Families and science teachers want a kit that lets a child of eight or older build something, then see sunlight or a battery move it. The product is a toy fish: a floating paddle boat robot, run from a solar panel or one AAA cell, whichever the child selects. It plays in baths, basins and paddling pools, indoors and in full sun, always in fresh water. It gets splashed and is emptied and dried after play. The child sets its course by hand.

It is a cheap product, made by a toy moulder. Factory labour is scarce, so the child does most of the building. Moulds should open straight; one mould at most may have moving side cores.

| Need | Target or limit |
|---|---|
| Yearly volume | 100,000 |
| Size on the water | within 220 x 150 mm |
| Mass with cell | 180 g at most |
| Lowest opening, floating level at full mass | at least 10 mm above the water |
| Speed | at least 0.1 m/s |
| Cell | one alkaline AAA (IEC R03), 10.5 x 44.5 mm at most, 1.5 V |
| Power while swimming on the cell | 0.05 W |
| Running time on one cell | 20 h |
| Sun | panel can face a sun 30° above the horizon or higher, from any side, and stays as set |
| Child's tools | one cross-head screwdriver; no solder or glue |
| Cell door | opens only with a tool, leaves no loose fastener, holds against a 20 N pull at its middle |
| Lifting | the whole boat can be lifted by the fin on its back |

---

**What the water, the sun and the child ask for**

Four cases size the boat: floating at 180 g, one wheel held fast by a finger, a low sun, and a child pulling at the fin or the cell door. Places are measured from the middle of the hull's bottom.

**Floating and paddling**

1. *A wheel on each side, on one axle.* A single stern wheel of the same 87 mm would make hull and wheel 128 + 87 = 215 mm long and leave no room for a tail within 220. Side wheels bring the width to 131 mm. The axle lies 35 mm up, so it crosses the hull above the water and needs no seal.

2. *A broad tub, 128 x 90 x 48 mm.* The arms that carry the axle cross the rim in two notches, whose sills at 31.5 mm are the lowest way in for water. At 180 g the hull sinks (180,000 + 7,000 mm³ lost at the round bilge) / 9,540 mm² = 19.6 mm, which leaves 11.9 mm. A hull 60 mm wide would sink about 28 mm and leave under 4. At the expected 155 g the draught is 17 mm and the blades dip 25 mm.

**Turning 50 mA into paddling**

3. *One motor.* A type 300 solar motor takes about 30 mA running. The panel gives 50 mA in full sun, so two motors at 60 mA would starve.

4. *24:1 in two stages.* On 1.5 V the motor turns at 1,650 rpm unloaded; the wheels should turn at about 65. One pair of module 0.5 gears with an 8-tooth pinion would need 192 teeth, a gear 96 mm across and larger than the paddle wheel. Instead, 10 teeth drive a 40-tooth crown gear, whose 8-tooth pinion drives 48 teeth on the axle. The crown gear also turns the drive from the upright motor to the crosswise axle.

5. *Torque.*
   - Need: a blade 12.8 x 21.8 mm moving at 0.22 m/s pushes 0.5 x 1,000 x 1.2 x 0.00028 x 0.05 = 8.4 mN. Eight blades at 33 mm take 2.2 mN·m.
   - Motor: 0.25 x 24 x 0.8 = 4.8 mN·m. From standstill on the panel, 50/180 of the stall torque gives 5.9 mN·m.
   - Held wheel: 1.1 x 24 = 26.4 mN·m without losses. That is 2.2 N at the axle gear's teeth, about 2.2 / (3 x 0.5 x 0.3) = 5 MPa, and 24 MPa of shear in the axle's ends, which are 1.78 mm thick under their knurls.
   - Bearings: plain 2.2 mm seats, 7 mm long, carry under 1 N each from a resting wheel.

6. *One gearbox case carries the whole drive.* Bearings in the hull's walls would need side cores in its large mould and put the gear centres at the mercy of two mouldings. The case has two arms that drop into the notches and snap over 0.6 mm barbs. It takes the one mould with slides.

**Facing the sun**

7. *A folding arm with a ball joint.* A panel fixed flat gives half its current with the sun at 30°: 25 mA, less than the motor needs. The arm clips on a 4.2 mm bar and ends in a 6 mm ball under the panel's tray. Tray, panel and arm weigh about 8 g; at 35 mm they ask 2.7 mN·m of the hinge. Its friction is estimated at 14 mN·m, still to be tested. Bar and clip are held to ±0.05 mm, so that 0.1 to 0.3 mm of grip remains.

**Wiring without solder**

8. *Three sockets, sorted by colour.* Bare lead ends go into brass eyelets and soft caps wedge them there. Screw terminals would add three small screws for a child to lose. The plus leads share one socket and a slide switch selects the minus of cell or panel. In the shade, the solar position serves as off. A red and a black lead in one socket would short the cell: 1.5 V / about 0.3 ohm = 5 A. So a resettable fuse joins the cell's minus to the switch. It holds 0.3 A, above the stalled motor's 0.18 A, and trips at 0.6 A. With its 1.4 ohm or so, a short starts at 1.5 / (0.3 + 1.4) = 0.9 A; at 30 mA it costs the motor 0.04 V. It gets hot when it trips, so its body stands 1 mm clear of the holder.

9. *Panel contacts.* Sprung bronze tabs press on the panel's pads. Their screws seat with the points 1 mm short of the panel, so tightening cannot crack it.

**Keeping the cell in and the water out**

10. *The holder* lies across the stern, wedged between stepped ribs. Its floor drains into the hull. The door has a tongue and one screw, whose neck keeps it in the door. Two spines keep bending at 20 N to about 16 MPa.

**Fish parts that work**

11. *The tail is the rudder.* It dips 19 mm and turns on a pin held by crush ribs, in a socket outside the stern. The dorsal cover closes the gearbox and is the handle. The eye support grips the bow's rim.

**How the pieces are made**

- Seventeen mouldings; at 100,000 a year their moulds pay. ABS for hull, case, wheels and covers: it is stiff and takes cement. Plain ABS yellows and grows brittle in long sunlight, so a UV-stabilised grade is still to be chosen. Draft is 0.6° on most walls and 1° on the hull.
- Acetal for motor pinion, axle gear, hubs and arm, which must slide, grip or flex; PA6 for the crown gear, so that unlike plastics mesh.
- LDPE for the caps, which must yield round the strands.
- Axle and gear pin from stainless wire, with rolled knurls for their press fits.
- Contacts and tabs stamped from strip; the cell spring coiled.
- Bought: motor, panel, switch, fuse, eyelets, stick-on eyes, screws and cell.

**Building order**

Factory:
1. Lay the crown gear in its saddles and press in its pin.
2. Lay in the axle gear, slide the axle through, press its last 5 mm, then press on the hubs.
3. Press the pinion on the motor.
4. Roll the eyelets into the lid and solder the spring to its contact and the fuse to the switch. Fit contacts, switch, fuse and leads in the holder; cement its lid. Drive the door's screw through the door.

Child:
1. Slide the panel and its tabs into the tray; seat two screws. Snap tray to arm and arm to holder.
2. Fit the motor and its cover with two screws.
3. Snap the gearbox into the hull and push in the holder. The panel's leads pass under it.
4. Sort the leads by colour and press in the caps.
5. Stick the eyes on the face. Add face, dorsal cover, tail, wheels, cell and door.

For service, wheels and tail pull off, pinched tabs free the dorsal cover, and pressing the hull's sides in frees the gearbox.

**Check against the brief**

| Target | Verdict |
|---|---|
| 220 x 150 mm | Met: 186 x 131, tail straight |
| 180 g | Met: 155 g estimated |
| Opening 10 mm above water | Met: 11.9 mm at 180 g, level; trim to be tested |
| 0.1 m/s | To be tested; 0.12 expected at 1.5 V, but only about 0.1 once the cell sags to 1.25 V; how long it stays above that is to be worked out from the cell's discharge curve |
| One AAA, 1.5 V | Met: the bay is 11 mm wide, and the longest cell leaves the spring 4 mm |
| 0.05 W | Not yet shown: 1.5 V x 30 mA = 0.045 W, but the 30 mA is assumed and 33 mA is the limit; to be measured afloat |
| 20 h | Met by calculation: 600 mAh from a cell of about 1,000 |
| Sun at 30°, any side | Met for angles; friction and slack in the leads to be tested |
| One screwdriver, no solder or glue | Met; the eyes are self-adhesive |
| Cell door | Met by calculation: 16 MPa at 20 N, where ABS yields at about 40; screw stays in the door |
| Lift by the fin | To be tested; it hangs on two pairs of 0.5 to 0.6 mm barbs |
| One mould with side cores | Met: gearbox case |
| 100,000 a year, cheap, little factory labour | Suited to moulding; not costed: moulds, parts and factory minutes must be added up before release |

To be tested before release: the boat with its fuse, shorted and swimming. The instructions must warn never to put a red and a black lead in one socket.

Trade-offs, of which the motor and the tail's neck stay open:
- The motor is unsealed. Only freeboard and a collar at its shaft protect it, so the hull must be tipped out after play. Splashes that gather about 5 mm deep on its floor enter the motor cover by the lead slot: that slot must be raised or sealed.
- In sunlight, with a cell fitted, the switch has no off position; the panel must be shaded.
- The tail must be swung aside before the panel folds down aft. Its neck is estimated to bear only about 9 N at the lower lobe; it must be thickened, unless the buyer, still to be asked, finds that enough.
- The press fits on the axle need knurls within ±0.015 mm.

design.py (build123d, millimetres) builds the pieces and their assembly, and ends with product, the parts list, where each made piece names the folder of its shop programs. Its other words: bodies: what moves as one, the first standing still; joins: how the copies of a body hold; joints: a tree, each at 0 in the pose drawn; after: joints that move first; holds_by: the pair that keeps a setting, or hand, or load; lifts_off: kept on by its weight, or free to be pulled out; stops: copies that meet at the end of a range; couples: gears, screws, belts and cables; cables: drawn only; order: each copy with the way it comes from, and how far; show: about six seconds of the product at work; set: formed after fitting; yearly: how many are made in a year; spec: the ratings, loads, sizes and flows of such a product; turn: leaves its place by turning; drives: what moves each axis; balances: it walks, flies, swims or balances; tolerances: datums, sizes and fits that matter, by piece. Part 1 of 3:

FILE: design.py
"""Hybrid solar paddle fish: a floating kit toy with two paddle wheels, run from a solar panel or one AAA cell."""

from math import acos, atan2, cos, degrees, hypot, pi, radians, sin, sqrt, tan

from build123d import *


DRAFT = 0.6  # on walls, ribs and bosses
SHUT_OFF = 3  # on the sides of notches and windows
KNURL_RISE, KNURL_GRIP = 0.12, 0.08  # a knurl stands so far over its wire's diameter and over its seat's, so the plain wire slides through
KNURL_BAND, BORE_BAND, PIN_SEAT_BAND = (-0.015, 0.015), (-0.035, 0.035), (-0.01, 0.055)  # limits of a knurl, of its bore in acetal and of its seat in ABS: it always bites, and splits neither
CLIP_BAND = (-0.05, 0.05)  # limits of the hinge's bar and of its clip, which keep half of the grip at least
GRIP = 0.2  # interference across a clip, jaw, tab or crush rib: twice what mouldings scatter
SLIP, CRUSH_D, CRUSH_L = 0.1, 0.7, 1.8  # play of a peg between its crush ribs, and their size
LEAD_IN = 0.3
RIB_T, STOUT_RIB_T, BLEND_R = 1, 1.2, 0.5
PILOT_D, SCREW_CLEAR_D, SCREW_HEAD_ROOM, SCREW_L = 1.8, 2.4, 4.6, 6.5  # tapping screw 2.2 x 6.5

# Hull; places in the boat are measured from the middle of its bottom, +x aft, -y to port
HULL_L, HULL_W, HULL_H, HULL_WALL, HULL_DRAFT, BILGE_R, RIM_R = 128, 90, 48, 1.5, 1, 10, 0.4
AXLE_X, AXLE_Z = -17.5, 35
NOTCH_W, NOTCH_R = 9.8, 2
SILL_BARB_W, SILL_BARB_H, SILL_BARB_GRIP = 3, 2.3, 0.6  # under each notch, behind the gearbox's flange
BOW_PAD_X, BOW_PAD_R = -64.3, 9.5
RIB_TOP, RIB_STEP_TOP, RIB_STEP_R, RIB_Y, RIB_FRONT = 27.5, 36, 1.5, 14.5, -7.5
WIRE_GAP_W, WIRE_GAP_H = 6, 4  # the panel's leads pass under the holder
FLOOR_SOCKET_D, FLOOR_SOCKET_TOP, FLOOR_GUSSET_R = 10.8, 5.1, 8.5
TAIL_X, TAIL_Z, TAIL_SOCKET_D, TAIL_SOCKET_H, TAIL_WEB_T = 77, 35, 8, 7, (2.4, 4.4)  # the web thickens from the stern to the socket

# Gear train, 24:1
MODULE, PRESSURE_ANGLE, BACKLASH = 0.5, 20, 0.1
MOTOR_TEETH, CROWN_TEETH, PINION_TEETH, WHEEL_TEETH = 10, 40, 8, 48
MOTOR_SHIFT, PINION_SHIFT, PINION_ADDENDUM = 0.2, 0.4, 0.8
RATIO = CROWN_TEETH / MOTOR_TEETH * WHEEL_TEETH / PINION_TEETH
CROWN_X = -MODULE * (PINION_TEETH + WHEEL_TEETH) / 2  # the crown gear's pin and the motor, ahead of the axle
MOTOR_PINION_Z, MOTOR_PINION_L, PINION_BORE, PINION_GRIP, PINION_RIB_D = -12.8, 5, 1.98, 0.14, 0.5
CROWN_RADII, CROWN_TIP, CROWN_ROOT, CROWN_BACK, CROWN_DISC_D = (9.8, 11.1), 2.15, 3.3, 4.5, 22.6
CROWN_END, CROWN_HUB_END, CROWN_HUB_D, CROWN_SLEEVE_D, PINION_L = 7.4, 7.7, 4.4, 5.6, 4.9  # the hub's end takes the thrust and sets the mesh
GEAR_PIN_D, GEAR_PIN_L, GEAR_PIN_HEAD, GEAR_PIN_KNURL_L, RUNNING_PLAY = 1.5, 21.5, (2.4, 0.5), 2.6, 0.15
AXLE_GEAR_Y, AXLE_GEAR_W, AXLE_GEAR_WEB, AXLE_GEAR_RIM_D, AXLE_GEAR_HUB_D, AXLE_GEAR_HUB_END = -6.5, 3, 1.4, 19.6, 4.4, 7.7  # the hub fills the room between the cradles
GATE_POCKET_W, GATE_POCKET_DEPTH = 1.4, 0.4  # the gear's gate is sunk in the hub's thrust face
AXLE_D, AXLE_L, AXLE_CHAMFER, AXLE_PLAY, AXLE_KNURL_Y = 2, 116, 0.3, 0.2, (-7, -2)
AXLE_END_D, AXLE_END_L = 1.9, 7  # over the knurls of the necked ends, which pass freely through the gear and the bearings
HEX_AF, HEX_Y, HEX_L, HUB_COLLAR_D, HUB_COLLAR_Y, HUB_POCKET_R = 9.5, 53, 6.5, 4.4, 47.6, 0.3

MOTOR_D, MOTOR_L, MOTOR_CAP_L, MOTOR_BOSS_D, MOTOR_BOSS_H = 24.4, 12.3, 2.5, 6, 1.2
MOTOR_SHAFT_D, MOTOR_SHAFT_L, MOTOR_HOLE_R, MOTOR_HOLE_D, MOTOR_TAG = 2, 8, 8.5, 2, (8, 1.6)
MOTOR_RPM, MOTOR_TORQUE, MOTOR_STALL, GEAR_EFFICIENCY = 1650, 0.00025, 0.0011, 0.8  # the 3 V winding on 1.5 V: rpm without load, torques in N m
PADDLE_SPEED = 390  # degrees a second in the water, where it swims 0.12 m/s

# Gearbox case, measured from the middle of the axle
CASE_FRONT, CASE_BACK, CASE_HALF, CASE_RIM, CASE_BOTTOM, CASE_WALL, CASE_R = -18.3, 6, 20.5, -1.5, -14.5, 1.4, 3
CATCH_X, CATCH_T, CATCH_PLAY = (-10.3, -4.6), 1.2, 0.15  # a lip inside each side of the rim takes the dorsal cover's barb
CASE_DRAIN_AT, CASE_DRAIN_D, PINION_COLLAR_H = (2.3, 3), 2.6, 1  # water leaves the case beside the motor
CUP_D, CUP_BORE, CUP_RIM, PINION_HOLE_D, MOTOR_KEY_D = 28.4, 24.6, -23, 7, 1.5
GUARD_TOP, GUARD_HALF, BULGE_END, BULGE_HALF, BULGE_TOP, BULGE_R = 13, 15, 15.4, 9.2, 10, 12
PIN_BLOCK_Y, PIN_BLOCK_L, PIN_BLOCK_W, PIN_BLOCK_TOP, CRADLE_TOP, BUTTRESS_X, SADDLE_PLAY = 7.7, 3, 3.8, 3, 1.5, 2.5, 0.25
POST_Y, POST_D = 16.6, 5
AXLE_ARM_W, AXLE_ARM_TOP, AXLE_ARM_BOTTOM, AXLE_ARM_END, AXLE_ARM_R, CHANNEL_HALF, BEARING_L = 6.2, 3, -3.5, 46.8, 0.9, 1.7, 7
END_SLOT_L, END_POCKET_Y, END_POCKET_W, KEY_L = 4, (43.7, 45.2), 4.2, 2.3
GUSSET_Y, GUSSET_Z, FLANGE_T, FLANGE_W, FLANGE_Z = 29, -10, 1.7, 7.4, -10.5

# Motor cover, measured from the rim of the cup
MOTOR_COVER_DEPTH, MOTOR_COVER_T, EAR_D, EAR_FLOOR, PEG_D, PEG_L, LEAD_SLOT_W = 5.2, 1.3, 7, 1.5, 8, 3.6, 4.6

# Paddle wheel
WHEEL_D, WHEEL_W, WHEEL_Y, DRUM_D, WHEEL_WALL, WHEEL_BOSS_D = 87, 12.8, 59, 43.4, 1.5, 13.6
BLADES, BLADE_T, BLADE_R, BLADE_ROOT_R = 12, 1.8, 4.5, 0.8

# Dorsal cover, measured from its lower edge over the motor's axis
HOOD_Z, HOOD_HALF, HOOD_END, HOOD_H, HOOD_END_H, HOOD_END_R, HOOD_EDGE_R, HOOD_WALL = 43.5, 18.3, 40.4, 11, 5.6, 4, 1, 1.6
FIN_T, FIN_NOSE, FIN_BROW, FIN_PEAK, FIN_R, FIN_EDGE_R = 2.1, (-16.5, 9.8), (-5, 22.5), (40, 35), 7, 0.4
HOOD_TAB_DEPTH, HOOD_NOTCH_W, HOOD_BARB, HOOD_TAB_R = 3.4, 4, 0.6, 1

# Eye support, measured from the hull's rim; its z points forward from the back of the drums
FACE_X, EYE_Y, EYE_Z, EYE_DRUM_D, EYE_DRUM_L, EYE_DRUM_R, FACE_WALL = -53.7, 17.8, 18.5, 30, 10, 1.8, 1.5
FACE_WEB, FACE_WEB_W, EYE_DRAFT = (7, 8.6), 26, 1
MOUTH_Z, MOUTH_D, MOUTH_HOLE_D, MOUTH_T, MOUTH_R = -5.3, 21, 10, 2.6, 1
LEG_Y, LEG_W, LEG_L, LEG_T = 14.9, 5.4, 14, 3
EYE_D, EYE_EDGE, EYE_T, PUPIL_D, PUPIL_EDGE, PUPIL_T = 20.5, 0.4, 1.3, 13, 0.2, 0.6

# Tail, measured from the foot of its barrel
TAIL_T, BARREL_D, BARREL_L, TAIL_PIN_D, TAIL_PIN_L, TAIL_FRONT = 2, 6.6, 9, 5.1, 6, 4.3
TAIL_ROOT_T, TAIL_ROOT_FLAT, TAIL_ROOT_R, TAIL_NECK_R = 4, 4, 20, 1  # the blade swells gently toward its neck
TAIL_CORNERS = [(TAIL_FRONT, -37.5, 3), (44.5, -32, 6.5), (28, 0, 9), (43.5, 24.5, 4.5), (37.5, 31.5, 4.5)]  # aft, up, radius
TAIL_SWING = 42  # to port

# Battery holder, measured from the middle of the bay's bottom; the bay takes an IEC R03 (AAA) cell, 10.5 x 44.5 at most
HOLDER_X, HOLDER_HALF, HOLDER_H, HOLDER_R, HOLDER_FLOOR = 40.3, 34.3, 17.8, 3.5, 1.4
BAY_HALF, BAY_WALL, BAY_ENDS, BAY_END_WALL = 6.9, 1.3, (-28.7, 21.6), 1.2
BOX_FRONT, BOX_HALF, BOX_H = -29.8, 23, 15
CELL_D, CELL_L, CELL_NUB_D, CELL_NUB_L, CELL_Z = 10.3, 44.3, 3.7, 1.2, 7.4
CONTACT_W, CONTACT_H, CONTACT_T, CONTACT_BACK, DIMPLE_D, DIMPLE_H = 10.6, 12, 0.3, 0.3, 2.4, 0.6
CONTACT_HOLE, CONTACT_HOLE_D, CONTACT_R, CONTACT_RIB_X, CONTACT_RIB_TOP = (3.2, -4.2), 1.5, 0.8, 1.8, 10
BARB_Y, BARB_L, BARB_H = -2, 1.2, 0.28
SPRING_D, SPRING_WIRE, SPRING_FREE, SPRING_COILS = 4.5, 0.4, 8, 4  # it stands round the dimple, and its end coil bears on the IEC R03 cell's minus flat, 4.3 across at least
WIRE_SLOTS, WIRE_SLOT_W = (-14.6, 16.4), 2.4
CELL_RIBS, TIP_WINDOW_Y, TIP_WINDOW_W = (-12.5, 14), (-25, -15.5), 8  # pressed at its minus end, the cell tips over the first rib and its plus end rises out of the bay
DRAINS, DRAIN_W, DRAIN_L = [(-26, 0), (-9.8, 5), (-9.8, -7), (0, 7.5)], 3, 7
COVER_T, COVER_SCREW_Y, COVER_EAR_D, COVER_EAR_H, COVER_RIBS, TONGUE_W, TONGUE_L = 1.2, 27.8, 8.4, 3.6, (-22, -4, 14), 7, 2.3
COVER_BLEND_R, COVER_EDGE_R = 2, 0.4
SPINE_X, SPINE_H, SPINE_END_H = 3.6, 4.5, 2.2  # two ribs along the cover, either side of the cell
DOOR_SCREW_L, DOOR_SCREW_PITCH, DOOR_NECK_D, DOOR_NECK_L, DOOR_HOLE_D = 8, 0.8, 1.6, 2, 1.85  # the cover's screw is driven through a hole under its thread, and stays in it by its neck
LID_T, LID_PEGS, LID_PEG_D, LID_PEG_H, LID_POST_D = 1.3, [(-26.4, -18.5), (-26.4, 18.5), (-10.2, -12), (-10.2, 12)], 2.4, 1.4, 2.6
LID_NOTCH_W, LID_NOTCH_L, LID_PEG_PLAY = 6, 3.2, 0.25
TERMINAL_X, TERMINAL_PITCH, TERMINAL_D, TERMINAL_H = -22.2, 12.5, 7.6, 8
LEAD_WAY_W = 3.4  # each socket's rim is notched for three leads
EYELET_D, EYELET_WALL, EYELET_FLANGE_D, EYELET_ROLL_D, EYELET_SEAT, EYELET_R = 3.5, 0.3, 5.2, 4.5, 2.8, 0.4
CAP_D, CAP_H, CAP_FLUTES, CAP_FLUTE_D, CAP_CROWN = 7.8, 4.3, 8, 9, 0.9
CAP_STEM_L, CAP_CORE_D, CAP_TAPER, STRAND_GAP = 5, 5, 3, 0.15  # the soft, tapered stem wedges the strands in this gap round it
CAP_RIB_W, CAP_RIB_END = 0.5, 2.8  # three ribs hold the cap, with or without leads
SWITCH_X, SWITCH_Z, SWITCH_L, SWITCH_W, SWITCH_H = -16, 8.2, 11.6, 4, 5
LEVER_L, LEVER_W, LEVER_OUT, SWITCH_TRAVEL, SWITCH_PIN_PITCH, SWITCH_PIN_L, SWITCH_WINDOW, SWITCH_WINDOW_H = 2.5, 2, 4, 2.5, 2.5, 3.2, 8.6, 3.8
FUSE_T, FUSE_W, FUSE_H, FUSE_LEG, FUSE_PITCH, FUSE_LEG_L, FUSE_Y = 3.1, 7.4, 13.4, 0.5, 5.1, 5.7, -9.5  # it gets hot when it trips, so its body stands 1 mm clear of the holder
HINGE_AT, HINGE_BAR_D, CHEEK_GAP, CHEEK_T, CHEEK_R, CHEEK_FOOT = (15.7, 21.8), 4.2, 7.2, 1.8, 2.9, 9

# Support arm, measured from its hinge
ARM_L, ARM_T, CLIP_W, CLIP_MOUTH, BALL_D, NECK_D, NECK_L = 26.5, 3.8, 6.9, 3.7, 6, 3.4, 4.6
ARM_POCKETS, ARM_POCKET_W, ARM_POCKET_DEPTH = [(3.4, 12.2), (13.2, 21)], 1.7, 1.2
BALL_CORE_D, BALL_WEB = 2.4, 1.4
ARM_LEAN, PANEL_TILT = 39, 28.5  # the arm leans aft, the panel toward the bow

# Panel holder and panel, measured from the ball's centre
TRAY_X, TRAY_Z, TRAY_L, TRAY_W, TRAY_H, TRAY_WALL, TRAY_FLOOR = 7, 4, 52, 23.8, 5.3, 1.2, 1.3
JAW_D, JAW_END, JAW_SLIT, JAW_MOUTH, BRIDGE_W = 8.6, -2.6, 4.2, 5.3, 2
LIP_Y, LIP_L, LIP_W, LIP_T, PANEL_PLAY = 11, 5, 0.9, 1.3, 0.25
TAG_BOSS_Y, TAG_PITCH, TAG_BOSS_D, TAG_BOSS_END = -21.2, 12, 6.8, -3.2
TAG_SCREW_GAP = 1  # from the panel to the point of a screw whose head is seated; such screws are 0.8 longer or shorter at most
LATCH_L, LATCH_SLOT_W, LATCH_H = 10, 1.3, 0.8
FORK_L, FORK_END, FOOT_D, FOOT_HOLE_D, FOOT_AT = 5, -2, 3.6, 1.6, (5, 13.5)
PANEL_L, PANEL_W, PANEL_BOARD, PANEL_T, PANEL_MARGIN, PANEL_SLOPE = 49, 21, 1, 3.4, 0.9, 2.4
TAG_W, TAG_L, TAG_T, TAG_TAIL_W, TAG_TAIL_L, TAG_R, PAD_T, PAD_L = 4, 5, 0.15, 1.8, 3.5, 0.4, 0.1, 10
LEAF_ROOT, LEAF_H, LEAF_RISE, LEAF_FALL, LEAF_TOE_L, LEAF_R, LEAF_FREE = 2, 2.6, 30, 4, 7, 1, 10  # each tab runs on as a bowed leaf, formed 0.45 higher than it sits: 2.3 N on its pad

# Leads, 28 AWG
WIRE_D, WIRE_PITCH, WIRE_BEND, WIRE_LOW, WIRE_ARM_Y, WIRE_BIGHT = 1, 1.05, 4, 2.6, -8, 16

KEEL = WHEEL_D / 2 - AXLE_Z  # on a table it stands on its paddles
MOTOR_X = AXLE_X + CROWN_X
NOTCH_SILL, FLANGE_Y = AXLE_Z + AXLE_ARM_BOTTOM, AXLE_ARM_END - FLANGE_T
AXLE_GEAR_BORE, GEAR_PIN_SEAT = AXLE_D + KNURL_RISE - KNURL_GRIP, GEAR_PIN_D + KNURL_RISE - KNURL_GRIP
PINION_TIP_R = MODULE * (PINION_TEETH / 2 + PINION_SHIFT + PINION_ADDENDUM)
GEAR_PIN_Y = -PIN_BLOCK_Y - PIN_BLOCK_L - 0.15  # its head stops on the port block
HOOD_BARB_Z = AXLE_Z + CASE_RIM - CATCH_T - CATCH_PLAY - HOOD_Z
COVER_Z = HOLDER_H - COVER_T
BAY_INSIDE = BAY_HALF - BAY_WALL
COVER_ENDS = (BAY_ENDS[0] - BAY_END_WALL - 0.3, BAY_ENDS[1] + BAY_END_WALL)
CONTACT_Y = (BAY_ENDS[0] + CONTACT_BACK, BAY_ENDS[1] - CONTACT_BACK)
CELL_Y = CONTACT_Y[1] - CONTACT_T - DIMPLE_H - CELL_L
SPRING_L = CELL_Y - CONTACT_Y[0] - CONTACT_T
SWITCH_FACE, SWITCH_SILL = -BOX_HALF + BAY_WALL + 0.15, SWITCH_Z - SWITCH_WINDOW_H / 2
FUSE_Z = SWITCH_Z + 0.2 + (FUSE_LEG - FUSE_PITCH) / 2  # its upper leg lies on the switch's aft pin
PANEL_Z = TRAY_Z + TRAY_FLOOR
PANEL_Y = -TRAY_L / 2 + TRAY_WALL + 0.1 + PANEL_L / 2
TAG_X = (TRAY_X - TAG_PITCH / 2, TRAY_X + TAG_PITCH / 2)  # plus, minus
TERMINAL_Y = (TERMINAL_PITCH, 0, -TERMINAL_PITCH)  # red, blue, black
TERMINAL_TOP = LID_T + TERMINAL_H
EYELET_Z = TERMINAL_TOP - WIRE_D - EYELET_WALL  # the flange lies a lead's thickness under the cap
FACE_PARTING, MOUTH_BACK, BOW_CENTRE = EYE_DRUM_L - EYE_DRUM_R - 0.1, FACE_X - BOW_PAD_X, FACE_X + (HULL_L - HULL_W) / 2
JAW_THROAT = -sqrt((BALL_D - GRIP) ** 2 - JAW_MOUTH**2) / 2
PANEL_SEAT = PANEL_Z + PANEL_PLAY  # the tabs' leaves lift the panel against its lips
TAG_Z = PANEL_SEAT - LEAF_H
TAG_SCREW_Z = PANEL_SEAT - TAG_SCREW_GAP - SCREW_L
PAD_Y = TAG_BOSS_Y + (PAD_L - TAG_W) / 2
LIP_Z = PANEL_SEAT + PANEL_BOARD
SIDES = (-1, 1)


def lean(height, draft=DRAFT):
    """How far a drafted wall moves in over that height."""
    return abs(height) * tan(radians(draft))


def about(middle, size):
    return middle - size / 2, middle + size / 2


class Prism(BasePartObject):
    """An outline in the XY plane, stood at z[0], which narrows by its draft toward z[1]."""

    def __init__(self, outline, z, draft=DRAFT, mode=Mode.ADD):
        foot = Plane((0, 0, z[0]), z_dir=(0, 0, z[1] - z[0]))
        prism = Solid.extrude(outline.face().moved(Pos(0, 0, z[0])), (0, 0, z[1] - z[0]))
        walls = [f for f in prism.faces() if abs(f.normal_at().Z) < 0.5]
        super().__init__(prism.draft(walls, foot, draft) if draft else prism, mode=mode)


class Block(Prism):
    """A drafted block that spans x and y at z[0], with corners of radius r."""

    def __init__(self, x, y, z, r=0, draft=DRAFT, mode=Mode.ADD):
        plan = Face.make_rect(abs(x[1] - x[0]), abs(y[1] - y[0]), Plane((sum(x) / 2, sum(y) / 2, 0)))
        super().__init__(plan.fillet_2d(r, plan.vertices()) if r else plan, z, draft, mode)


class Post(BasePartObject):
    """A round boss or hole of diameter d at z[0], which narrows by its draft toward z[1]."""

    def __init__(self, d, z, draft=DRAFT, mode=Mode.ADD):
        plane, height = Plane((0, 0, z[0]), z_dir=(0, 0, z[1] - z[0])), abs(z[1] - z[0])
        post = Solid.make_cone(d / 2, d / 2 - lean(height, draft), height, plane) if draft else Solid.make_cylinder(d / 2, height, plane)
        super().__init__(post, mode=mode)


class Mouth(Post):
    """The lead-in of a hole of diameter d that starts at z and runs up (way 1) or down (-1)."""

    def __init__(self, d, z, way, size=LEAD_IN):
        super().__init__(d + 2 * size, (z, z + way * (size + 0.1)), 45, Mode.SUBTRACT)


class OpenMouth(BasePartObject):
    """The lead-in of a hole along y, of diameter d, that starts at y and runs to starboard (way 1) or port (-1). It opens up (1) or down (-1), so that the mould draws."""

    def __init__(self, d, y, way, opens, mode=Mode.SUBTRACT):
        with BuildSketch(Plane((0, y, 0), x_dir=(0, 0, opens), z_dir=(0, way, 0)), mode=Mode.PRIVATE) as mouth:
            with Locations((2 * d, 0)):
                SlotCenterToCenter(4 * d, d + 2 * LEAD_IN)
        super().__init__(Solid.extrude_taper(mouth.sketch.face(), (0, way * LEAD_IN, 0), 45), mode=mode)


def involute(angle):
    return tan(angle) - angle


def half_tooth(teeth, shift, radius):
    """Half the angle that a spur tooth takes at that radius."""
    pitch, pressure = MODULE * teeth / 2, radians(PRESSURE_ANGLE)
    thick = MODULE * (pi / 2 + 2 * shift * tan(pressure)) - BACKLASH / 2
    return thick / (2 * pitch) + involute(pressure) - involute(acos(min(pitch * cos(pressure) / radius, 1)))


def spur_outline(teeth, shift, addendum=1):
    """An involute gear with a tooth on +x."""
    pitch = MODULE * teeth / 2
    root, tip = pitch + MODULE * (shift - 1.25), pitch + MODULE * (shift + addendum)
    foot = max(root, pitch * cos(radians(PRESSURE_ANGLE)))
    flank = [(r, half_tooth(teeth, shift, r)) for r in (root, foot, (foot + tip) / 2, tip)]
    with BuildSketch() as outline:
        with BuildLine():
            for k in range(teeth):
                turns = [(2 * pi * k / teeth, -1), (2 * pi * k / teeth, 1), (2 * pi * (k + 1) / teeth, -1)]
                rise, fall, after = [[(r * cos(turn + way * a), r * sin(turn + way * a)) for r, a in flank] for turn, way in turns]
                for side in rise, fall:
                    ThreePointArc(*side[1:])
                    if foot > root:
                        Line(*side[:2])
                Line(rise[3], fall[3])
                Line(fall[0], after[0])
        make_face()
    return outline.sketch


def crown_section(radius):
    """A face gear's tooth at that radius: the rack that the motor's pinion rolls on there."""
    rolling = radius * MOTOR_TEETH / CROWN_TEETH
    slope = tan(acos(MODULE * MOTOR_TEETH / 2 * cos(radians(PRESSURE_ANGLE)) / rolling))
    half = pi * radius / CROWN_TEETH - rolling * half_tooth(MOTOR_TEETH, MOTOR_SHIFT, rolling) - BACKLASH / 2
    tip, root = [half + (level - rolling) * slope for level in (CROWN_TIP, CROWN_ROOT)]
    corners = [(-tip, CROWN_TIP), (tip, CROWN_TIP), (root, CROWN_ROOT), (-root, CROWN_ROOT)]
    return Face(Wire.make_polygon([(radius, y, z) for y, z in corners]))


def hull_body(inset=0):
    """The solid tub, or the room that lies so far inside its skin."""
    with BuildPart() as body:
        with BuildSketch(mode=Mode.PRIVATE) as rim:
            SlotOverall(HULL_L - 2 * inset, HULL_W - 2 * inset)
        Prism(rim.sketch, (HULL_H, inset), HULL_DRAFT)
        fillet(body.edges().group_by(Axis.Z)[0], BILGE_R - inset)
    return body.part


def bow_pad_plane(top):
    """The flat that the mouth lies on; it leans with the hull's wall."""
    return Plane(top, x_dir=(0, -1, 0), z_dir=(-cos(radians(HULL_DRAFT)), 0, -sin(radians(HULL_DRAFT))))


def notch_outline():
    """The notch in the rim that takes an arm of the gearbox."""
    mouth = NOTCH_W / 2 + lean(HULL_H - NOTCH_SILL, SHUT_OFF)
    half = [(NOTCH_W / 2, NOTCH_SILL), (mouth, HULL_H), (NOTCH_W, HULL_H), (NOTCH_W, HULL_H + 1)]
    with BuildSketch(Plane.XZ) as notch:
        Polygon(*[(AXLE_X + x, z) for x, z in half], *[(AXLE_X - x, z) for x, z in half[::-1]], align=None)
        fillet([v for v in notch.vertices() if abs(abs(v.X - AXLE_X) - mouth) < 0.01], NOTCH_R)
    return notch.sketch


def make_hull():
    with BuildPart() as ribs:  # the holder wedges between their steps
        floor = HULL_WALL / 2
        slack = lean(BOX_H - RIB_STEP_TOP + RIB_TOP) + GRIP / 2
        cross = about(HOLDER_X - BAY_HALF + slack - RIB_T / 2, RIB_T)
        Block(cross, about(0, HULL_W), (RIB_TOP, floor), draft=-DRAFT)
        for side in SIDES:
            Block((RIB_FRONT, HULL_L / 2), about(side * RIB_Y, RIB_T), (RIB_TOP, floor), draft=-DRAFT)
        steps = lean(RIB_STEP_TOP - RIB_TOP)
        for side in SIDES:
            Block((cross[0] + steps, cross[1]), (side * (BOX_HALF - slack), side * HULL_W / 2), (RIB_STEP_TOP, floor), draft=-DRAFT)
            Block((HOLDER_X + BAY_HALF - slack, HULL_L / 2), about(side * RIB_Y, RIB_T), (RIB_STEP_TOP, floor), draft=-DRAFT)
        corners = [e for e in ribs.edges().group_by(Axis.Z)[-1] if e.length < 2 * RIB_T and abs(e.center().Y) < HOLDER_HALF and e.center().X < HOLDER_X + 2 * BAY_HALF]
        fillet(corners, RIB_STEP_R)
        Block(about(sum(cross) / 2, 5 * RIB_T), about(0, WIRE_GAP_W), (RIB_TOP, RIB_TOP - WIRE_GAP_H), draft=3, mode=Mode.SUBTRACT)
        add(hull_body(HULL_WALL / 2), mode=Mode.INTERSECT)
    with BuildPart() as hull:
        add(hull_body())
        fillet(hull.edges().group_by(Axis.Z)[-1], RIM_R)
        with BuildSketch(bow_pad_plane((BOW_PAD_X, 0, HULL_H))):  # flat for the mouth
            with Locations((0, MOUTH_Z)):
                Circle(BOW_PAD_R)
                Polygon((-BOW_PAD_R, 0), (BOW_PAD_R, 0), (BOW_PAD_R + 0.1, -MOUTH_Z), (-BOW_PAD_R - 0.1, -MOUTH_Z), align=None)
        extrude(amount=-2 * HULL_WALL)
        with BuildPart():  # rudder socket on its web
            with BuildSketch(Plane.XZ):
                stern, socket = HULL_L / 2 - HULL_WALL / 2, TAIL_X - TAIL_SOCKET_D / 2
                foot = TAIL_Z - TAIL_SOCKET_H
                Polygon((stern, HULL_H), (stern, foot - TAIL_SOCKET_H), (socket, foot), (TAIL_X, foot), (TAIL_X, TAIL_Z), (socket, TAIL_Z), (HULL_L / 2, HULL_H), align=None)
            extrude(amount=TAIL_SOCKET_D, both=True)
            with BuildSketch(mode=Mode.PRIVATE) as web:
                half = [(stern - HULL_WALL, TAIL_WEB_T[0] / 2), (socket + HULL_WALL, TAIL_WEB_T[1] / 2)]
                Polygon(*[(x, -y) for x, y in half], *half[::-1], align=None)
            Prism(web.sketch, (HULL_H, 0), mode=Mode.INTERSECT)
        with Locations((TAIL_X, 0)):
            Post(TAIL_SOCKET_D, (TAIL_Z, TAIL_Z - TAIL_SOCKET_H))
            Post(TAIL_PIN_D + SLIP, (TAIL_Z, TAIL_Z - TAIL_SOCKET_H), 0, Mode.SUBTRACT)
            Mouth(TAIL_PIN_D + SLIP, TAIL_Z, -1)
        split(bisect_by=Plane.XY.offset(HULL_H), keep=Keep.BOTTOM)
        add(hull_body(HULL_WALL), mode=Mode.SUBTRACT)
        fillet(hull.faces().filter_by(Plane.XY).sort_by(Axis.Z)[-1].inner_wires()[0].edges(), RIM_R)
        extrude(notch_outline(), HULL_W, both=True, mode=Mode.SUBTRACT)
        add(ribs.part)
        for side in SIDES:  # the gearbox's flanges snap over these barbs; pressing the sides in frees them
            with BuildSketch(Plane.YZ.offset(AXLE_X)):
                skin, tip, catch = HULL_W / 2 - lean(HULL_H - NOTCH_SILL, HULL_DRAFT), FLANGE_Y + SILL_BARB_GRIP, NOTCH_SILL - SILL_BARB_H
                barb = [(skin - HULL_WALL / 2, NOTCH_SILL), (skin, NOTCH_SILL), (tip, catch + 0.4), (tip, catch), (skin - HULL_WALL / 2, catch)]
                Polygon(*[(side * y, z) for y, z in barb[::-side]], align=None)
            extrude(amount=SILL_BARB_W / 2, both=True)
        with Locations((MOTOR_X, 0)):  # socket for the motor cover's peg
            Post(FLOOR_SOCKET_D, (FLOOR_SOCKET_TOP, floor), -DRAFT)
            with PolarLocations(0, 2, 45, 180):
                Block(about(0, 2 * FLOOR_GUSSET_R), about(0, RIB_T), (FLOOR_SOCKET_TOP - 1, floor), draft=-DRAFT)
            Post(PEG_D + SLIP, (FLOOR_SOCKET_TOP, HULL_WALL), mode=Mode.SUBTRACT)
            Mouth(PEG_D + SLIP, FLOOR_SOCKET_TOP, -1)
            with PolarLocations((PEG_D - GRIP + CRUSH_D) / 2, 4):
                Post(CRUSH_D, (HULL_WALL, HULL_WALL + 2 * LEAD_IN + CRUSH_L), 0)
    return hull.part


def case_body(inset, z):
    """The gearbox's plan between two levels, so far inside its skin."""
    with BuildPart() as body:
        draft = DRAFT if z[1] < z[0] or not inset else -DRAFT
        Block((CASE_FRONT + inset, CASE_BACK - inset), about(0, 2 * (CASE_HALF - inset)), z, CASE_R - inset, draft)
        Block((CROWN_X, BULGE_END - inset), about(0, 2 * (BULGE_HALF - inset)), z, CASE_R - inset, draft)
        with Locations((CROWN_X, 0)):
            Post(CUP_D - 2 * inset, z, draft)
        if z[1] < z[0]:  # the bulge follows the axle gear round
            with BuildSketch(Plane.XZ):
                with Locations((BULGE_END - inset, z[1])):
                    Rectangle(2 * (BULGE_R - inset), 2 * (BULGE_R - inset))
                with Locations((BULGE_END - BULGE_R, z[1] + BULGE_R - inset)):
                    Circle(BULGE_R - inset, mode=Mode.SUBTRACT)
            extrude(amount=CASE_HALF + 1, both=True, mode=Mode.SUBTRACT)
    return body.part


def flange_window():
    """The window in the starboard flange that takes the hull's barb."""
    with BuildPart(mode=Mode.PRIVATE) as window:
        with Locations(Plane.XZ):
            levels = (AXLE_ARM_BOTTOM - SILL_BARB_H - CATCH_PLAY, AXLE_ARM_BOTTOM - 0.2)
            Block(about(0, SILL_BARB_W + 0.6), levels, (-AXLE_ARM_END - 0.2, 0.2 - FLANGE_Y))
    return window.part


def catch_window(side):
    """The way up through the case's floor to the underside of a catch."""
    with BuildPart(mode=Mode.PRIVATE) as window:
        inside, under = CASE_HALF - CASE_WALL, CASE_RIM - CATCH_T
        Block(CATCH_X, (side * (inside - HOOD_BARB - 0.4), side * HULL_W / 2), (under, CASE_BOTTOM), draft=-SHUT_OFF)
        Block(about(0, HULL_L), about(0, 2 * inside + 0.1), (under, CASE_BOTTOM), draft=-DRAFT, mode=Mode.INTERSECT)
    return window.part


def make_gearbox_case():
    floor = CASE_BOTTOM + CASE_WALL
    ledge = CASE_RIM - HOOD_TAB_DEPTH
    with BuildPart() as guards:  # the walls rise round the gears, ahead and aft
        add(case_body(0, (CASE_RIM, GUARD_TOP)))
        add(case_body(CASE_WALL, (CASE_RIM, GUARD_TOP)), mode=Mode.SUBTRACT)
        Block((-CUP_D, CUP_D), (GUARD_HALF + 0.3, CUP_D), (GUARD_TOP, CASE_RIM - 1), mode=Mode.SUBTRACT)
        Block((-CUP_D, CUP_D), (-GUARD_HALF - 0.3, -CUP_D), (GUARD_TOP, CASE_RIM - 1), mode=Mode.SUBTRACT)
        Block((0, CUP_D), about(0, 2 * CUP_D), (GUARD_TOP + 1, BULGE_TOP), mode=Mode.SUBTRACT)
    with BuildPart() as arm:
        root, bearing = CASE_HALF - CASE_WALL, AXLE_ARM_END - BEARING_L
        Block(about(0, AXLE_ARM_W), (root, AXLE_ARM_END), (CASE_RIM, AXLE_ARM_TOP))
        fillet(arm.edges().group_by(Axis.Z)[-1].filter_by(Axis.Y), AXLE_ARM_R)
        with BuildPart():  # side walls with their gussets
            with BuildSketch(Plane.YZ):
                inside = CASE_HALF - CASE_WALL / 2
                Polygon((inside, CASE_RIM), (inside, GUSSET_Z), (CASE_HALF, GUSSET_Z), (GUSSET_Y, AXLE_ARM_BOTTOM), (AXLE_ARM_END, AXLE_ARM_BOTTOM), (AXLE_ARM_END, CASE_RIM), align=None)
            extrude(amount=AXLE_ARM_W, both=True)
            Block(about(0, AXLE_ARM_W), (0, AXLE_ARM_END), (CASE_RIM, GUSSET_Z), mode=Mode.INTERSECT)
        Block(about(0, 2 * CHANNEL_HALF + 0.2), (0, bearing), (GUSSET_Z, CHANNEL_HALF), mode=Mode.SUBTRACT)  # channel for the axle
        Block(about(0, 2 * CHANNEL_HALF + 0.1), (0, CASE_HALF + 0.4), (AXLE_ARM_TOP, 0), mode=Mode.SUBTRACT)
        with BuildPart():  # the flange hangs outside the hull
            Block(about(0, FLANGE_W), (FLANGE_Y, AXLE_ARM_END), (CASE_RIM, FLANGE_Z))
            with BuildSketch(Plane.XZ):
                with Locations((0, FLANGE_Z + FLANGE_W)):
                    SlotOverall(2 * FLANGE_W, FLANGE_W, 90)
                with Locations((0, FLANGE_Z + 1.5 * FLANGE_W)):
                    Rectangle(FLANGE_W, FLANGE_W)
            extrude(amount=-HULL_W, mode=Mode.INTERSECT)
            add(flange_window(), mode=Mode.SUBTRACT)
        Block(about(0, NOTCH_W - 0.4), (FLANGE_Y - KEY_L, FLANGE_Y), (CASE_RIM, AXLE_ARM_BOTTOM), draft=0)  # key in the hull's notch
        Block(about(0, AXLE_D + AXLE_PLAY + 0.1), (AXLE_ARM_END - END_SLOT_L, HULL_W), (AXLE_ARM_TOP, 0), mode=Mode.SUBTRACT)  # the bearing's outer end is open above
        Block(about(0, END_POCKET_W), END_POCKET_Y, (AXLE_ARM_TOP, 0.5), mode=Mode.SUBTRACT)
        OpenMouth(AXLE_D + AXLE_PLAY, bearing - lean(GUSSET_Z - CHANNEL_HALF), 1, -1)
        OpenMouth(AXLE_D + AXLE_PLAY, AXLE_ARM_END, -1, 1)
    with BuildPart() as case:
        add(case_body(0, (CASE_RIM, CASE_BOTTOM)))
        with Locations((CROWN_X, 0)):  # motor cup and screw posts
            Post(CUP_D, (CASE_RIM, CUP_RIM))
            Block(about(0, POST_D / 2), about(0, 2 * POST_Y), (CASE_BOTTOM, CUP_RIM))
            with Locations((0, -POST_Y), (0, POST_Y)):
                Post(POST_D, (CASE_BOTTOM, CUP_RIM))
                Post(PILOT_D, (CUP_RIM, CUP_RIM + SCREW_L), 0, Mode.SUBTRACT)
                Mouth(PILOT_D, CUP_RIM, 1)
            Post(CUP_BORE + 2 * lean(CASE_BOTTOM - CUP_RIM), (CUP_RIM, CASE_BOTTOM), mode=Mode.SUBTRACT)
            Mouth(CUP_BORE + 0.1, CUP_RIM, 1)
            with Locations((-MOTOR_HOLE_R, 0), (MOTOR_HOLE_R, 0)):  # keys in the motor's face
                Post(MOTOR_KEY_D, (CASE_BOTTOM, CASE_BOTTOM - 1.5), 3)
        add(case_body(CASE_WALL, (CASE_RIM, floor)), mode=Mode.SUBTRACT)
        with Locations((CROWN_X, 0)):
            Post(PINION_HOLE_D + 2 * RIB_T, (floor, floor + PINION_COLLAR_H))
            Post(PINION_HOLE_D, (CASE_BOTTOM, floor + PINION_COLLAR_H), 0, Mode.SUBTRACT)
        with Locations(CASE_DRAIN_AT):
            Post(CASE_DRAIN_D, (CASE_BOTTOM, floor + PINION_COLLAR_H), 0, Mode.SUBTRACT)
        add(guards.part)
        add(arm.part)
        add(mirror(arm.part, Plane.XZ, mode=Mode.PRIVATE))
        for side, crown_r in zip(SIDES, (PINION_TIP_R, CROWN_HUB_D / 2)):
            inner, skin = side * (PIN_BLOCK_Y + 0.1), side * (CASE_HALF - CASE_WALL / 2)
            Block(about(CROWN_X, PIN_BLOCK_W), (inner, inner + side * PIN_BLOCK_L), (PIN_BLOCK_TOP, floor - 0.3), draft=-DRAFT)
            Block((CROWN_X, CASE_BACK - CASE_WALL / 2), (inner + side * 0.2, inner + side * (RIB_T + 0.2)), (CRADLE_TOP, floor - 0.3), draft=-DRAFT)
            for x in CROWN_X, -BUTTRESS_X, BUTTRESS_X:  # ledges under the dorsal cover's tabs
                Block(about(x, RIB_T), (inner + side * 0.7, skin), (ledge, floor - 0.3), draft=-DRAFT)
            Block(about(-BUTTRESS_X, RIB_T - 0.1), (inner + side * 0.7, side * GUARD_HALF), (CRADLE_TOP - RIB_T, ledge), draft=-DRAFT)  # with the aft wall, it backs the cradle as the axle is pressed into its gear
            shelf = (inner - side * 0.7, inner + side * 0.7)  # the axle gear lies on these until the axle is in
            Block(about(0, AXLE_GEAR_HUB_D - RIB_T), shelf, (-AXLE_GEAR_HUB_D / 2 - SADDLE_PLAY, floor - 0.3), draft=-DRAFT)
            with BuildPart():  # the crown gear lies in these until its pin is in
                seat = crown_r + SADDLE_PLAY
                Block(about(CROWN_X, PIN_BLOCK_W - 0.9), (inner - side * STOUT_RIB_T, inner + side * 0.2), (-seat / 2, floor - 0.3), draft=-DRAFT)
                with Locations(Plane.XZ.shift_origin((CROWN_X, 0, 0))):
                    Post(2 * seat, about(0, 2 * GUARD_HALF), 0, Mode.SUBTRACT)
            with BuildSketch(Plane.YZ.offset(CATCH_X[0] + 0.1)):  # catch for the dorsal cover
                lip, under = CASE_HALF - CASE_WALL - HOOD_BARB, CASE_RIM - CATCH_T
                catch = [(abs(skin), CASE_RIM), (lip + LEAD_IN, CASE_RIM), (lip, CASE_RIM - LEAD_IN), (lip, under), (abs(skin), under)]
                Polygon(*[(side * y, z) for y, z in catch[::side]], align=None)
            extrude(amount=CATCH_X[1] - CATCH_X[0] - 0.2)
            add(catch_window(side), mode=Mode.SUBTRACT)
        with BuildSketch(Plane.XZ):  # cradles under the middle of the axle
            with Locations((0, AXLE_D / 2)):
                SlotCenterToCenter(AXLE_D, AXLE_D + AXLE_PLAY + RUNNING_PLAY, 90)
        extrude(amount=GUARD_HALF, both=True, mode=Mode.SUBTRACT)
        with Locations(Plane.XZ):  # plain bearings, and the seats of the crown gear's pin
            Post(AXLE_D + AXLE_PLAY, (-HULL_W, HULL_W), 0, Mode.SUBTRACT)
            with Locations((CROWN_X, 0)):
                Post(GEAR_PIN_SEAT, (-GUARD_HALF, GUARD_HALF), 0, Mode.SUBTRACT)
                Mouth(GEAR_PIN_SEAT, 0.05 - GEAR_PIN_Y, -1)
        with Locations((CROWN_X, 0)):
            OpenMouth(GEAR_PIN_SEAT, PIN_BLOCK_Y + 0.05, 1, 1)
    return case.part


def make_motor_cover():
    bottom = -MOTOR_COVER_DEPTH - MOTOR_COVER_T
    motor_back = CASE_BOTTOM - MOTOR_L - CUP_RIM
    with BuildPart() as cover:
        Post(CUP_D - 2 * lean(CUP_RIM - CASE_RIM) - 0.4, (0, bottom))
        with Locations((0, -POST_Y), (0, POST_Y)):
            Post(EAR_D, (0, bottom))
            Post(SCREW_HEAD_ROOM + 0.1, (bottom, -EAR_FLOOR), mode=Mode.SUBTRACT)
            Post(SCREW_CLEAR_D, (0, -EAR_FLOOR), 0, Mode.SUBTRACT)
        Post(CUP_BORE + 0.1, (0, -MOTOR_COVER_DEPTH), mode=Mode.SUBTRACT)
        with PolarLocations(0, 3, 60):  # pads that bear on the motor's end cap
            Block((MOTOR_D / 4, MOTOR_D / 2 + 0.5), about(0, RIB_T), (motor_back, -MOTOR_COVER_DEPTH), draft=-DRAFT)
        Block((MOTOR_D / 4, CUP_D), about(0, LEAD_SLOT_W), (0, -MOTOR_COVER_DEPTH), draft=3, mode=Mode.SUBTRACT)
        socket_top = FLOOR_SOCKET_TOP - AXLE_Z - CUP_RIM
        Post(PEG_D + 2 * lean(socket_top - bottom), (bottom, bottom - PEG_L))
        chamfer(cover.edges().group_by(Axis.Z)[0], LEAD_IN)
        Post(PEG_D - 2 * MOTOR_COVER_T, (bottom - PEG_L, bottom), mode=Mode.SUBTRACT)
    return cover.part


def make_motor():
    with BuildPart() as motor:
        Post(MOTOR_D, (0, MOTOR_CAP_L - MOTOR_L), 0)
        fillet(motor.edges().group_by(Axis.Z)[-1], 0.9)
        Post(MOTOR_D - 1, (MOTOR_CAP_L - MOTOR_L, -MOTOR_L), 0)  # end cap
        Post(MOTOR_BOSS_D, (MOTOR_BOSS_H, -MOTOR_L - MOTOR_BOSS_H), 0)  # the two bushes
        Post(MOTOR_SHAFT_D + 0.04, (MOTOR_BOSS_H, -MOTOR_L), 0, Mode.SUBTRACT)
        with PolarLocations(MOTOR_HOLE_R, 6):
            Post(MOTOR_HOLE_D, (0, -2), 0, Mode.SUBTRACT)
        for side in SIDES:  # solder tags of the two leads
            Block(about(MOTOR_TAG[0] - 1, 2), about(side * MOTOR_TAG[1], 1.2), (-MOTOR_L, -MOTOR_L - 0.8), draft=0)
    return motor.part


def make_motor_shaft():
    with BuildPart() as shaft:
        Post(MOTOR_SHAFT_D, (MOTOR_SHAFT_L, 0.05 - MOTOR_L), 0)
        chamfer(shaft.edges().group_by(Axis.Z)[-1], MOTOR_SHAFT_D / 10)
    return shaft.part


def make_motor_pinion():
    with BuildPart() as pinion:
        extrude(spur_outline(MOTOR_TEETH, MOTOR_SHIFT, 0.9), MOTOR_PINION_L)
        Post(PINION_BORE, (0, MOTOR_PINION_L), 0, Mode.SUBTRACT)
        with PolarLocations((MOTOR_SHAFT_D - PINION_GRIP + PINION_RIB_D) / 2, MOTOR_TEETH // 2):  # crush ribs keep the grip when the bore comes out large
            Post(PINION_RIB_D, (0, MOTOR_PINION_L), 0)
        Mouth(MOTOR_SHAFT_D - PINION_GRIP, 0, 1, 0.2)
        Mouth(MOTOR_SHAFT_D - PINION_GRIP, MOTOR_PINION_L, -1, 0.2)
    return pinion.part


def make_crown_gear():
    """Its z lies along the pin, to starboard; the face teeth and the pinion look to port."""
    with BuildPart(mode=Mode.PRIVATE) as tooth:
        loft([crown_section(r) for r in CROWN_RADII], ruled=True)
    with BuildPart() as gear:
        Post(CROWN_DISC_D, (CROWN_ROOT, CROWN_BACK), 0)
        with PolarLocations(0, CROWN_TEETH, 180 / CROWN_TEETH):
            add(tooth.part)
        Post(CROWN_HUB_D, (CROWN_BACK, CROWN_HUB_END))
        Post(CROWN_SLEEVE_D, (CROWN_ROOT, PINION_L - CROWN_END))
        with BuildSketch(Plane.XY.offset(-CROWN_END)):
            add(spur_outline(PINION_TEETH, PINION_SHIFT, PINION_ADDENDUM))
        extrude(amount=PINION_L)
        Post(GEAR_PIN_D + RUNNING_PLAY, (-CROWN_END, CROWN_HUB_END), 0, Mode.SUBTRACT)
        Mouth(GEAR_PIN_D + RUNNING_PLAY, CROWN_HUB_END, -1)
        Mouth(GEAR_PIN_D + RUNNING_PLAY, -CROWN_END, 1)
    return gear.part


def gear_pin_profile():
    """Radius and place along the pin, from under its head: head, knurl, shank and point."""
    r, knurl, (head_d, head_h) = GEAR_PIN_D / 2, (GEAR_PIN_D + KNURL_RISE) / 2, GEAR_PIN_HEAD
    head = [(0, -head_h), (head_d / 2, -head_h), (head_d / 2, 0), (knurl, 0)]
    return [*head, (knurl, GEAR_PIN_KNURL_L - LEAD_IN), (r, GEAR_PIN_KNURL_L), (r, GEAR_PIN_L - LEAD_IN), (r - LEAD_IN, GEAR_PIN_L), (0, GEAR_PIN_L)]


def make_gear_pin():
    with BuildPart() as pin:
        with BuildSketch(Plane.XZ):
            Polygon(*gear_pin_profile(), align=None)
        revolve(axis=Axis.Z)
    return pin.part


def make_axle_gear():
    """Its z lies along the axle, to starboard, from the port face of the teeth."""
    port_end, starboard_end = -AXLE_GEAR_HUB_END - AXLE_GEAR_Y, AXLE_GEAR_HUB_END - AXLE_GEAR_Y
    seat_end = AXLE_KNURL_Y[1] - AXLE_GEAR_Y + 1
    with BuildPart() as gear:
        extrude(spur_outline(WHEEL_TEETH, -PINION_SHIFT), AXLE_GEAR_W)
        recess = (AXLE_GEAR_W - AXLE_GEAR_WEB) / 2
        Post(AXLE_GEAR_RIM_D, (0, recess), 5, Mode.SUBTRACT)
        Post(AXLE_GEAR_RIM_D, (AXLE_GEAR_W, AXLE_GEAR_W - recess), 5, Mode.SUBTRACT)
        Post(AXLE_GEAR_HUB_D, (starboard_end, recess), -DRAFT)
        Post(AXLE_GEAR_HUB_D, (port_end, recess), -DRAFT)
        Post(AXLE_GEAR_BORE, (port_end, seat_end), 0, Mode.SUBTRACT)
        Post(AXLE_D + AXLE_PLAY, (seat_end, starboard_end), -DRAFT, Mode.SUBTRACT)
        Mouth(AXLE_GEAR_BORE, port_end, 1)
        Block((0, AXLE_GEAR_HUB_D), about(0, GATE_POCKET_W), (starboard_end, starboard_end - GATE_POCKET_DEPTH), draft=3, mode=Mode.SUBTRACT)
    return gear.part


def axle_profile():
    """Radius and place along the axle, from port: a necked and knurled end for each hub, and the gear's knurl."""
    r, knurl, neck, end = AXLE_D / 2, (AXLE_D + KNURL_RISE) / 2, AXLE_END_D / 2, AXLE_L / 2
    tip = [(r, end - AXLE_END_L - LEAD_IN), (neck, end - AXLE_END_L), (neck, end - AXLE_CHAMFER), (neck - AXLE_CHAMFER, end), (0, end)]
    start, stop = AXLE_KNURL_Y
    return [*[(x, -y) for x, y in tip[::-1]], (r, start - LEAD_IN), (knurl, start), (knurl, stop), (r, stop + LEAD_IN), *tip]


def make_axle():
    with BuildPart() as axle:
        with BuildSketch(Plane.XZ):
            Polygon(*axle_profile(), align=None)
        revolve(axis=Axis.Z)
    return axle.part


def hexagon(af, z):
    """The tapered hexagon that drives a wheel, af across its flats at z[0]."""
    with BuildPart(mode=Mode.PRIVATE) as prism:
        with BuildSketch(mode=Mode.PRIVATE) as flats:
            RegularPolygon(af / 2, 6, major_radius=False, rotation=90)
        Prism(flats.sketch, z)
    return prism.part


def make_hub():
    collar = HUB_COLLAR_Y - HEX_Y
    with BuildPart() as hub:
        add(hexagon(HEX_AF, (0, HEX_L)))
        chamfer(hub.edges().group_by(Axis.Z)[-1], LEAD_IN)
        Post(HUB_COLLAR_D, (0, collar))
        with BuildSketch(mode=Mode.PRIVATE) as pockets:  # three spokes carry the rim
            RegularPolygon(HEX_AF / 2 - RIB_T, 6, major_radius=False, rotation=90)
            Circle(HUB_COLLAR_D / 2 + 0.1, mode=Mode.SUBTRACT)
            with PolarLocations(HEX_AF / 2, 3, 90):
                Rectangle(HEX_AF, STOUT_RIB_T, mode=Mode.SUBTRACT)
            fillet(pockets.vertices(), HUB_POCKET_R)
        for pocket in pockets.faces():
            Prism(pocket, (0, HEX_L - WHEEL_WALL), mode=Mode.SUBTRACT)
        end = AXLE_L / 2 - HEX_Y  # the axle's end stops on the bore's floor
        Post(AXLE_END_D - KNURL_GRIP, (collar, end), 0, Mode.SUBTRACT)
        Post(AXLE_GEAR_BORE, (collar, end - AXLE_END_L), 0, Mode.SUBTRACT)  # the collar leads on the plain wire
        Post(AXLE_GEAR_BORE, (end - AXLE_END_L, end - AXLE_END_L + LEAD_IN), 30, Mode.SUBTRACT)
        Mouth(AXLE_GEAR_BORE, collar, 1)
    return hub.part

def make_wheel():
    half = WHEEL_W / 2
    with BuildPart() as wheel:
        with BuildSketch(mode=Mode.PRIVATE) as plan:  # the blades blend into the drum
            Circle(DRUM_D / 2)
            with PolarLocations(0, BLADES // 2, 0, 180):
                Rectangle(WHEEL_D + 2, BLADE_T)
            fillet([v for v in plan.vertices() if abs(hypot(v.X, v.Y) - DRUM_D / 2) < 0.01], BLADE_ROOT_R)
        for side in SIDES:
            Prism(plan.sketch, (0, side * half))
        with BuildSketch(Plane.XZ):
            RectangleRounded(WHEEL_D, WHEEL_W, BLADE_R)
            split(bisect_by=Plane.YZ)
        revolve(axis=Axis.Z, mode=Mode.INTERSECT)
        for side in SIDES:
            Post(DRUM_D - 2 * WHEEL_WALL + 0.2, (side * half, side * WHEEL_WALL / 2), mode=Mode.SUBTRACT)
            Post(WHEEL_BOSS_D, (0, side * half))
        fillet(wheel.edges().filter_by(GeomType.CIRCLE).group_by(Axis.Z)[-1].sort_by(SortBy.RADIUS)[0], 0.8)
        seat = HEX_Y - WHEEL_Y
        add(hexagon(HEX_AF + SLIP + 2 * lean(half + seat), (-half, seat + HEX_L)), mode=Mode.SUBTRACT)
        with PolarLocations((HEX_AF - GRIP + CRUSH_D) / 2 - lean(HEX_L - LEAD_IN - CRUSH_L), 3):  # crush ribs keep it on the hub
            Post(CRUSH_D, (seat + HEX_L, seat + HEX_L - LEAD_IN - CRUSH_L), 0)
        Post(HEX_AF - 1.5, (seat + HEX_L, half - WHEEL_WALL), mode=Mode.SUBTRACT)
    return wheel.part


def hood_body(inset=0):
    """The solid hood, or the room that lies so far inside its skin."""
    half, end = HOOD_HALF - inset, HOOD_END - inset
    with BuildPart() as body:
        with BuildSketch(mode=Mode.PRIVATE) as plan:
            with Locations((HOOD_END, 0)):
                SlotCenterToCenter(2 * HOOD_END, 2 * half)
        Prism(plan.sketch, (0, HOOD_H + 1))
        with BuildSketch(Plane.XZ) as side:
            with BuildLine():
                crest, corner = (0, HOOD_H - inset), (end - lean(HOOD_END_H), HOOD_END_H - inset)
                Polyline(corner, (end, 0), (-2 * half, 0), (-2 * half, crest[1]), crest)
                TangentArc(crest, corner, tangent=(1, 0))
            make_face()
            fillet(side.vertices().sort_by(Axis.X)[-2], HOOD_END_R - inset)
        extrude(amount=HOOD_HALF + 1, both=True, mode=Mode.INTERSECT)
        if not inset:
            fillet([e for e in body.edges() if e.center().Z > 0.1 and abs(e.center().Y) > 1 and (e.center().Z > HOOD_H - 3.5 or e.center().X > HOOD_END - HOOD_END_R)], HOOD_EDGE_R)
    return body.part


def hood_tab_ends():
    """Where the side tabs start and end, at the hood's lower edge."""
    spread = lean(AXLE_Z + CASE_RIM - HOOD_Z, SHUT_OFF) - CATCH_PLAY
    return CASE_FRONT + CASE_WALL - CROWN_X - spread, CASE_BACK - CASE_WALL - CROWN_X + spread


def make_dorsal_cover():
    rim = AXLE_Z + CASE_RIM - HOOD_Z
    with BuildPart(mode=Mode.PRIVATE) as fin:
        with BuildSketch(Plane.XZ) as side:
            with BuildLine():
                run = Vector(FIN_PEAK) - Vector(FIN_BROW)
                Polyline(FIN_BROW, FIN_PEAK, (HOOD_END - 0.1, 1), (FIN_NOSE[0], 1), FIN_NOSE)
                TangentArc(FIN_BROW, FIN_NOSE, tangent=-run)
            make_face()
            fillet(side.vertices().sort_by(Axis.Y)[-1], FIN_R)
        extrude(amount=FIN_T, both=True)
        Block((-HOOD_END, 2 * HOOD_END), about(0, FIN_T), (0, FIN_PEAK[1]), mode=Mode.INTERSECT)
        fillet([e for e in fin.edges() if abs(e.center().Y) > 0.3 and e.center().Z > 2], FIN_EDGE_R)
    with BuildPart() as hood:
        add(hood_body())
        add(fin.part)
        add(hood_body(HOOD_WALL), mode=Mode.SUBTRACT)
        front, back = hood_tab_ends()
        foot, face = rim - HOOD_TAB_DEPTH, HOOD_HALF + lean(HOOD_BARB_Z)
        with BuildPart() as tabs:  # they stand on the ledges inside the gearbox's rim; pinching them frees their barbs
            Block((front, back), about(0, HULL_W), (0, foot), draft=SHUT_OFF)
            Block(about(0, HULL_L), about(0, 2 * HOOD_HALF), (0, foot), draft=-DRAFT, mode=Mode.INTERSECT)
            fillet(tabs.edges().group_by(Axis.Z)[1], HOOD_TAB_R)
            chamfer(tabs.edges().group_by(Axis.Z)[0], LEAD_IN)
            for side in SIDES:
                with BuildSketch(Plane.YZ.offset(front + CASE_R - 0.5)):
                    barb = [(face - LEAD_IN, HOOD_BARB_Z), (face + HOOD_BARB, HOOD_BARB_Z), (face + HOOD_BARB, HOOD_BARB_Z - 0.4), (face - LEAD_IN, foot)]
                    Polygon(*[(side * y, z) for y, z in barb[::-side]], align=None)
                extrude(amount=-CROWN_X - front - CASE_R)
            Block(about(0, 2 * HOOD_END), about(0, 2 * (HOOD_HALF - HOOD_WALL)), (0, 2 * rim), draft=-DRAFT, mode=Mode.SUBTRACT)
            Block(about(-CROWN_X, HOOD_NOTCH_W), about(0, HULL_W), (2 * rim, AXLE_Z + AXLE_ARM_TOP + 0.5 - HOOD_Z), mode=Mode.SUBTRACT)
    return hood.part


def make_eye_support():
    with BuildPart(mode=Mode.PRIVATE) as drum:
        for z in 0, EYE_DRUM_L:
            Post(EYE_DRUM_D, (FACE_PARTING, z), EYE_DRAFT)
        fillet(drum.edges().group_by(Axis.Z)[-1], EYE_DRUM_R)
    with BuildPart(mode=Mode.PRIVATE) as legs:  # they follow the inside of the bow
        with BuildSketch(Plane.XY):
            with Locations((-LEG_Y, 0), (LEG_Y, 0)):
                SlotOverall(2 * LEG_L, LEG_W, 90)
        extrude(amount=FACE_WEB[1])
        with BuildPart(mode=Mode.INTERSECT):
            with Locations(Plane((0, 0, BOW_CENTRE), z_dir=(0, 1, 0))):
                inside = HULL_W - 2 * HULL_WALL + GRIP
                Post(inside, (0, -LEG_L), HULL_DRAFT)
                Post(inside + HULL_WALL, (0, LEG_L), 0)  # heels that stand on the rim
                Post(inside - 2 * LEG_T, (-LEG_L, LEG_L), 0, Mode.SUBTRACT)
    with BuildPart(mode=Mode.PRIVATE) as mouth:
        with Locations((0, MOUTH_Z)):
            Post(MOUTH_D, (FACE_WEB[0], MOUTH_BACK + MOUTH_T))
            Post(MOUTH_HOLE_D, (MOUTH_BACK + MOUTH_T, FACE_WEB[0]), mode=Mode.SUBTRACT)
        fillet(mouth.edges().group_by(Axis.Z)[-1], MOUTH_R)
        with BuildSketch(Plane.YZ):  # slot for the hull's rim
            Polygon((lean(MOUTH_BACK, EYE_DRAFT), 0), (0, MOUTH_BACK - GRIP / 2), (-MOUTH_D, MOUTH_BACK - GRIP / 2 - lean(MOUTH_D, HULL_DRAFT)), (-MOUTH_D, 0), align=None)
        extrude(amount=MOUTH_D, both=True, mode=Mode.SUBTRACT)
    with BuildPart() as face:
        Block(about(0, FACE_WEB_W), (0.3, EYE_Z), FACE_WEB[::-1], draft=3)
        add(legs.part)
        add(mouth.part)
        with Locations((-EYE_Y, EYE_Z), (EYE_Y, EYE_Z)):
            add(drum.part)
            Post(EYE_DRUM_D - 2 * FACE_WALL, (0, EYE_DRUM_L - FACE_WALL), EYE_DRAFT, Mode.SUBTRACT)
        Block(about(0, MOUTH_HOLE_D), (FACE_WALL + 0.2, FACE_WALL + 2), (FACE_WEB[0], MOUTH_BACK + 1), 0.8, mode=Mode.SUBTRACT)  # cores out the upper lip
    return face.part


def make_eye():
    with BuildPart() as eye:
        with BuildSketch(Plane.XZ):
            with BuildLine():
                rim, seat = (EYE_D / 2, EYE_EDGE), (PUPIL_D / 2, EYE_T)
                Polyline(rim, (EYE_D / 2, 0), (0, 0), (0, EYE_T), seat)
                RadiusArc(seat, rim, EYE_D / 2)
            make_face()
        revolve(axis=Axis.Z)
    return eye.part


def make_pupil():
    with BuildPart() as pupil:
        with BuildSketch(Plane.XZ):
            with BuildLine():
                rim = (PUPIL_D / 2, PUPIL_EDGE)
                Polyline(rim, (PUPIL_D / 2, 0), (0, 0), (0, PUPIL_T))
                TangentArc((0, PUPIL_T), rim, tangent=(1, 0))
            make_face()
        revolve(axis=Axis.Z)
    return pupil.part
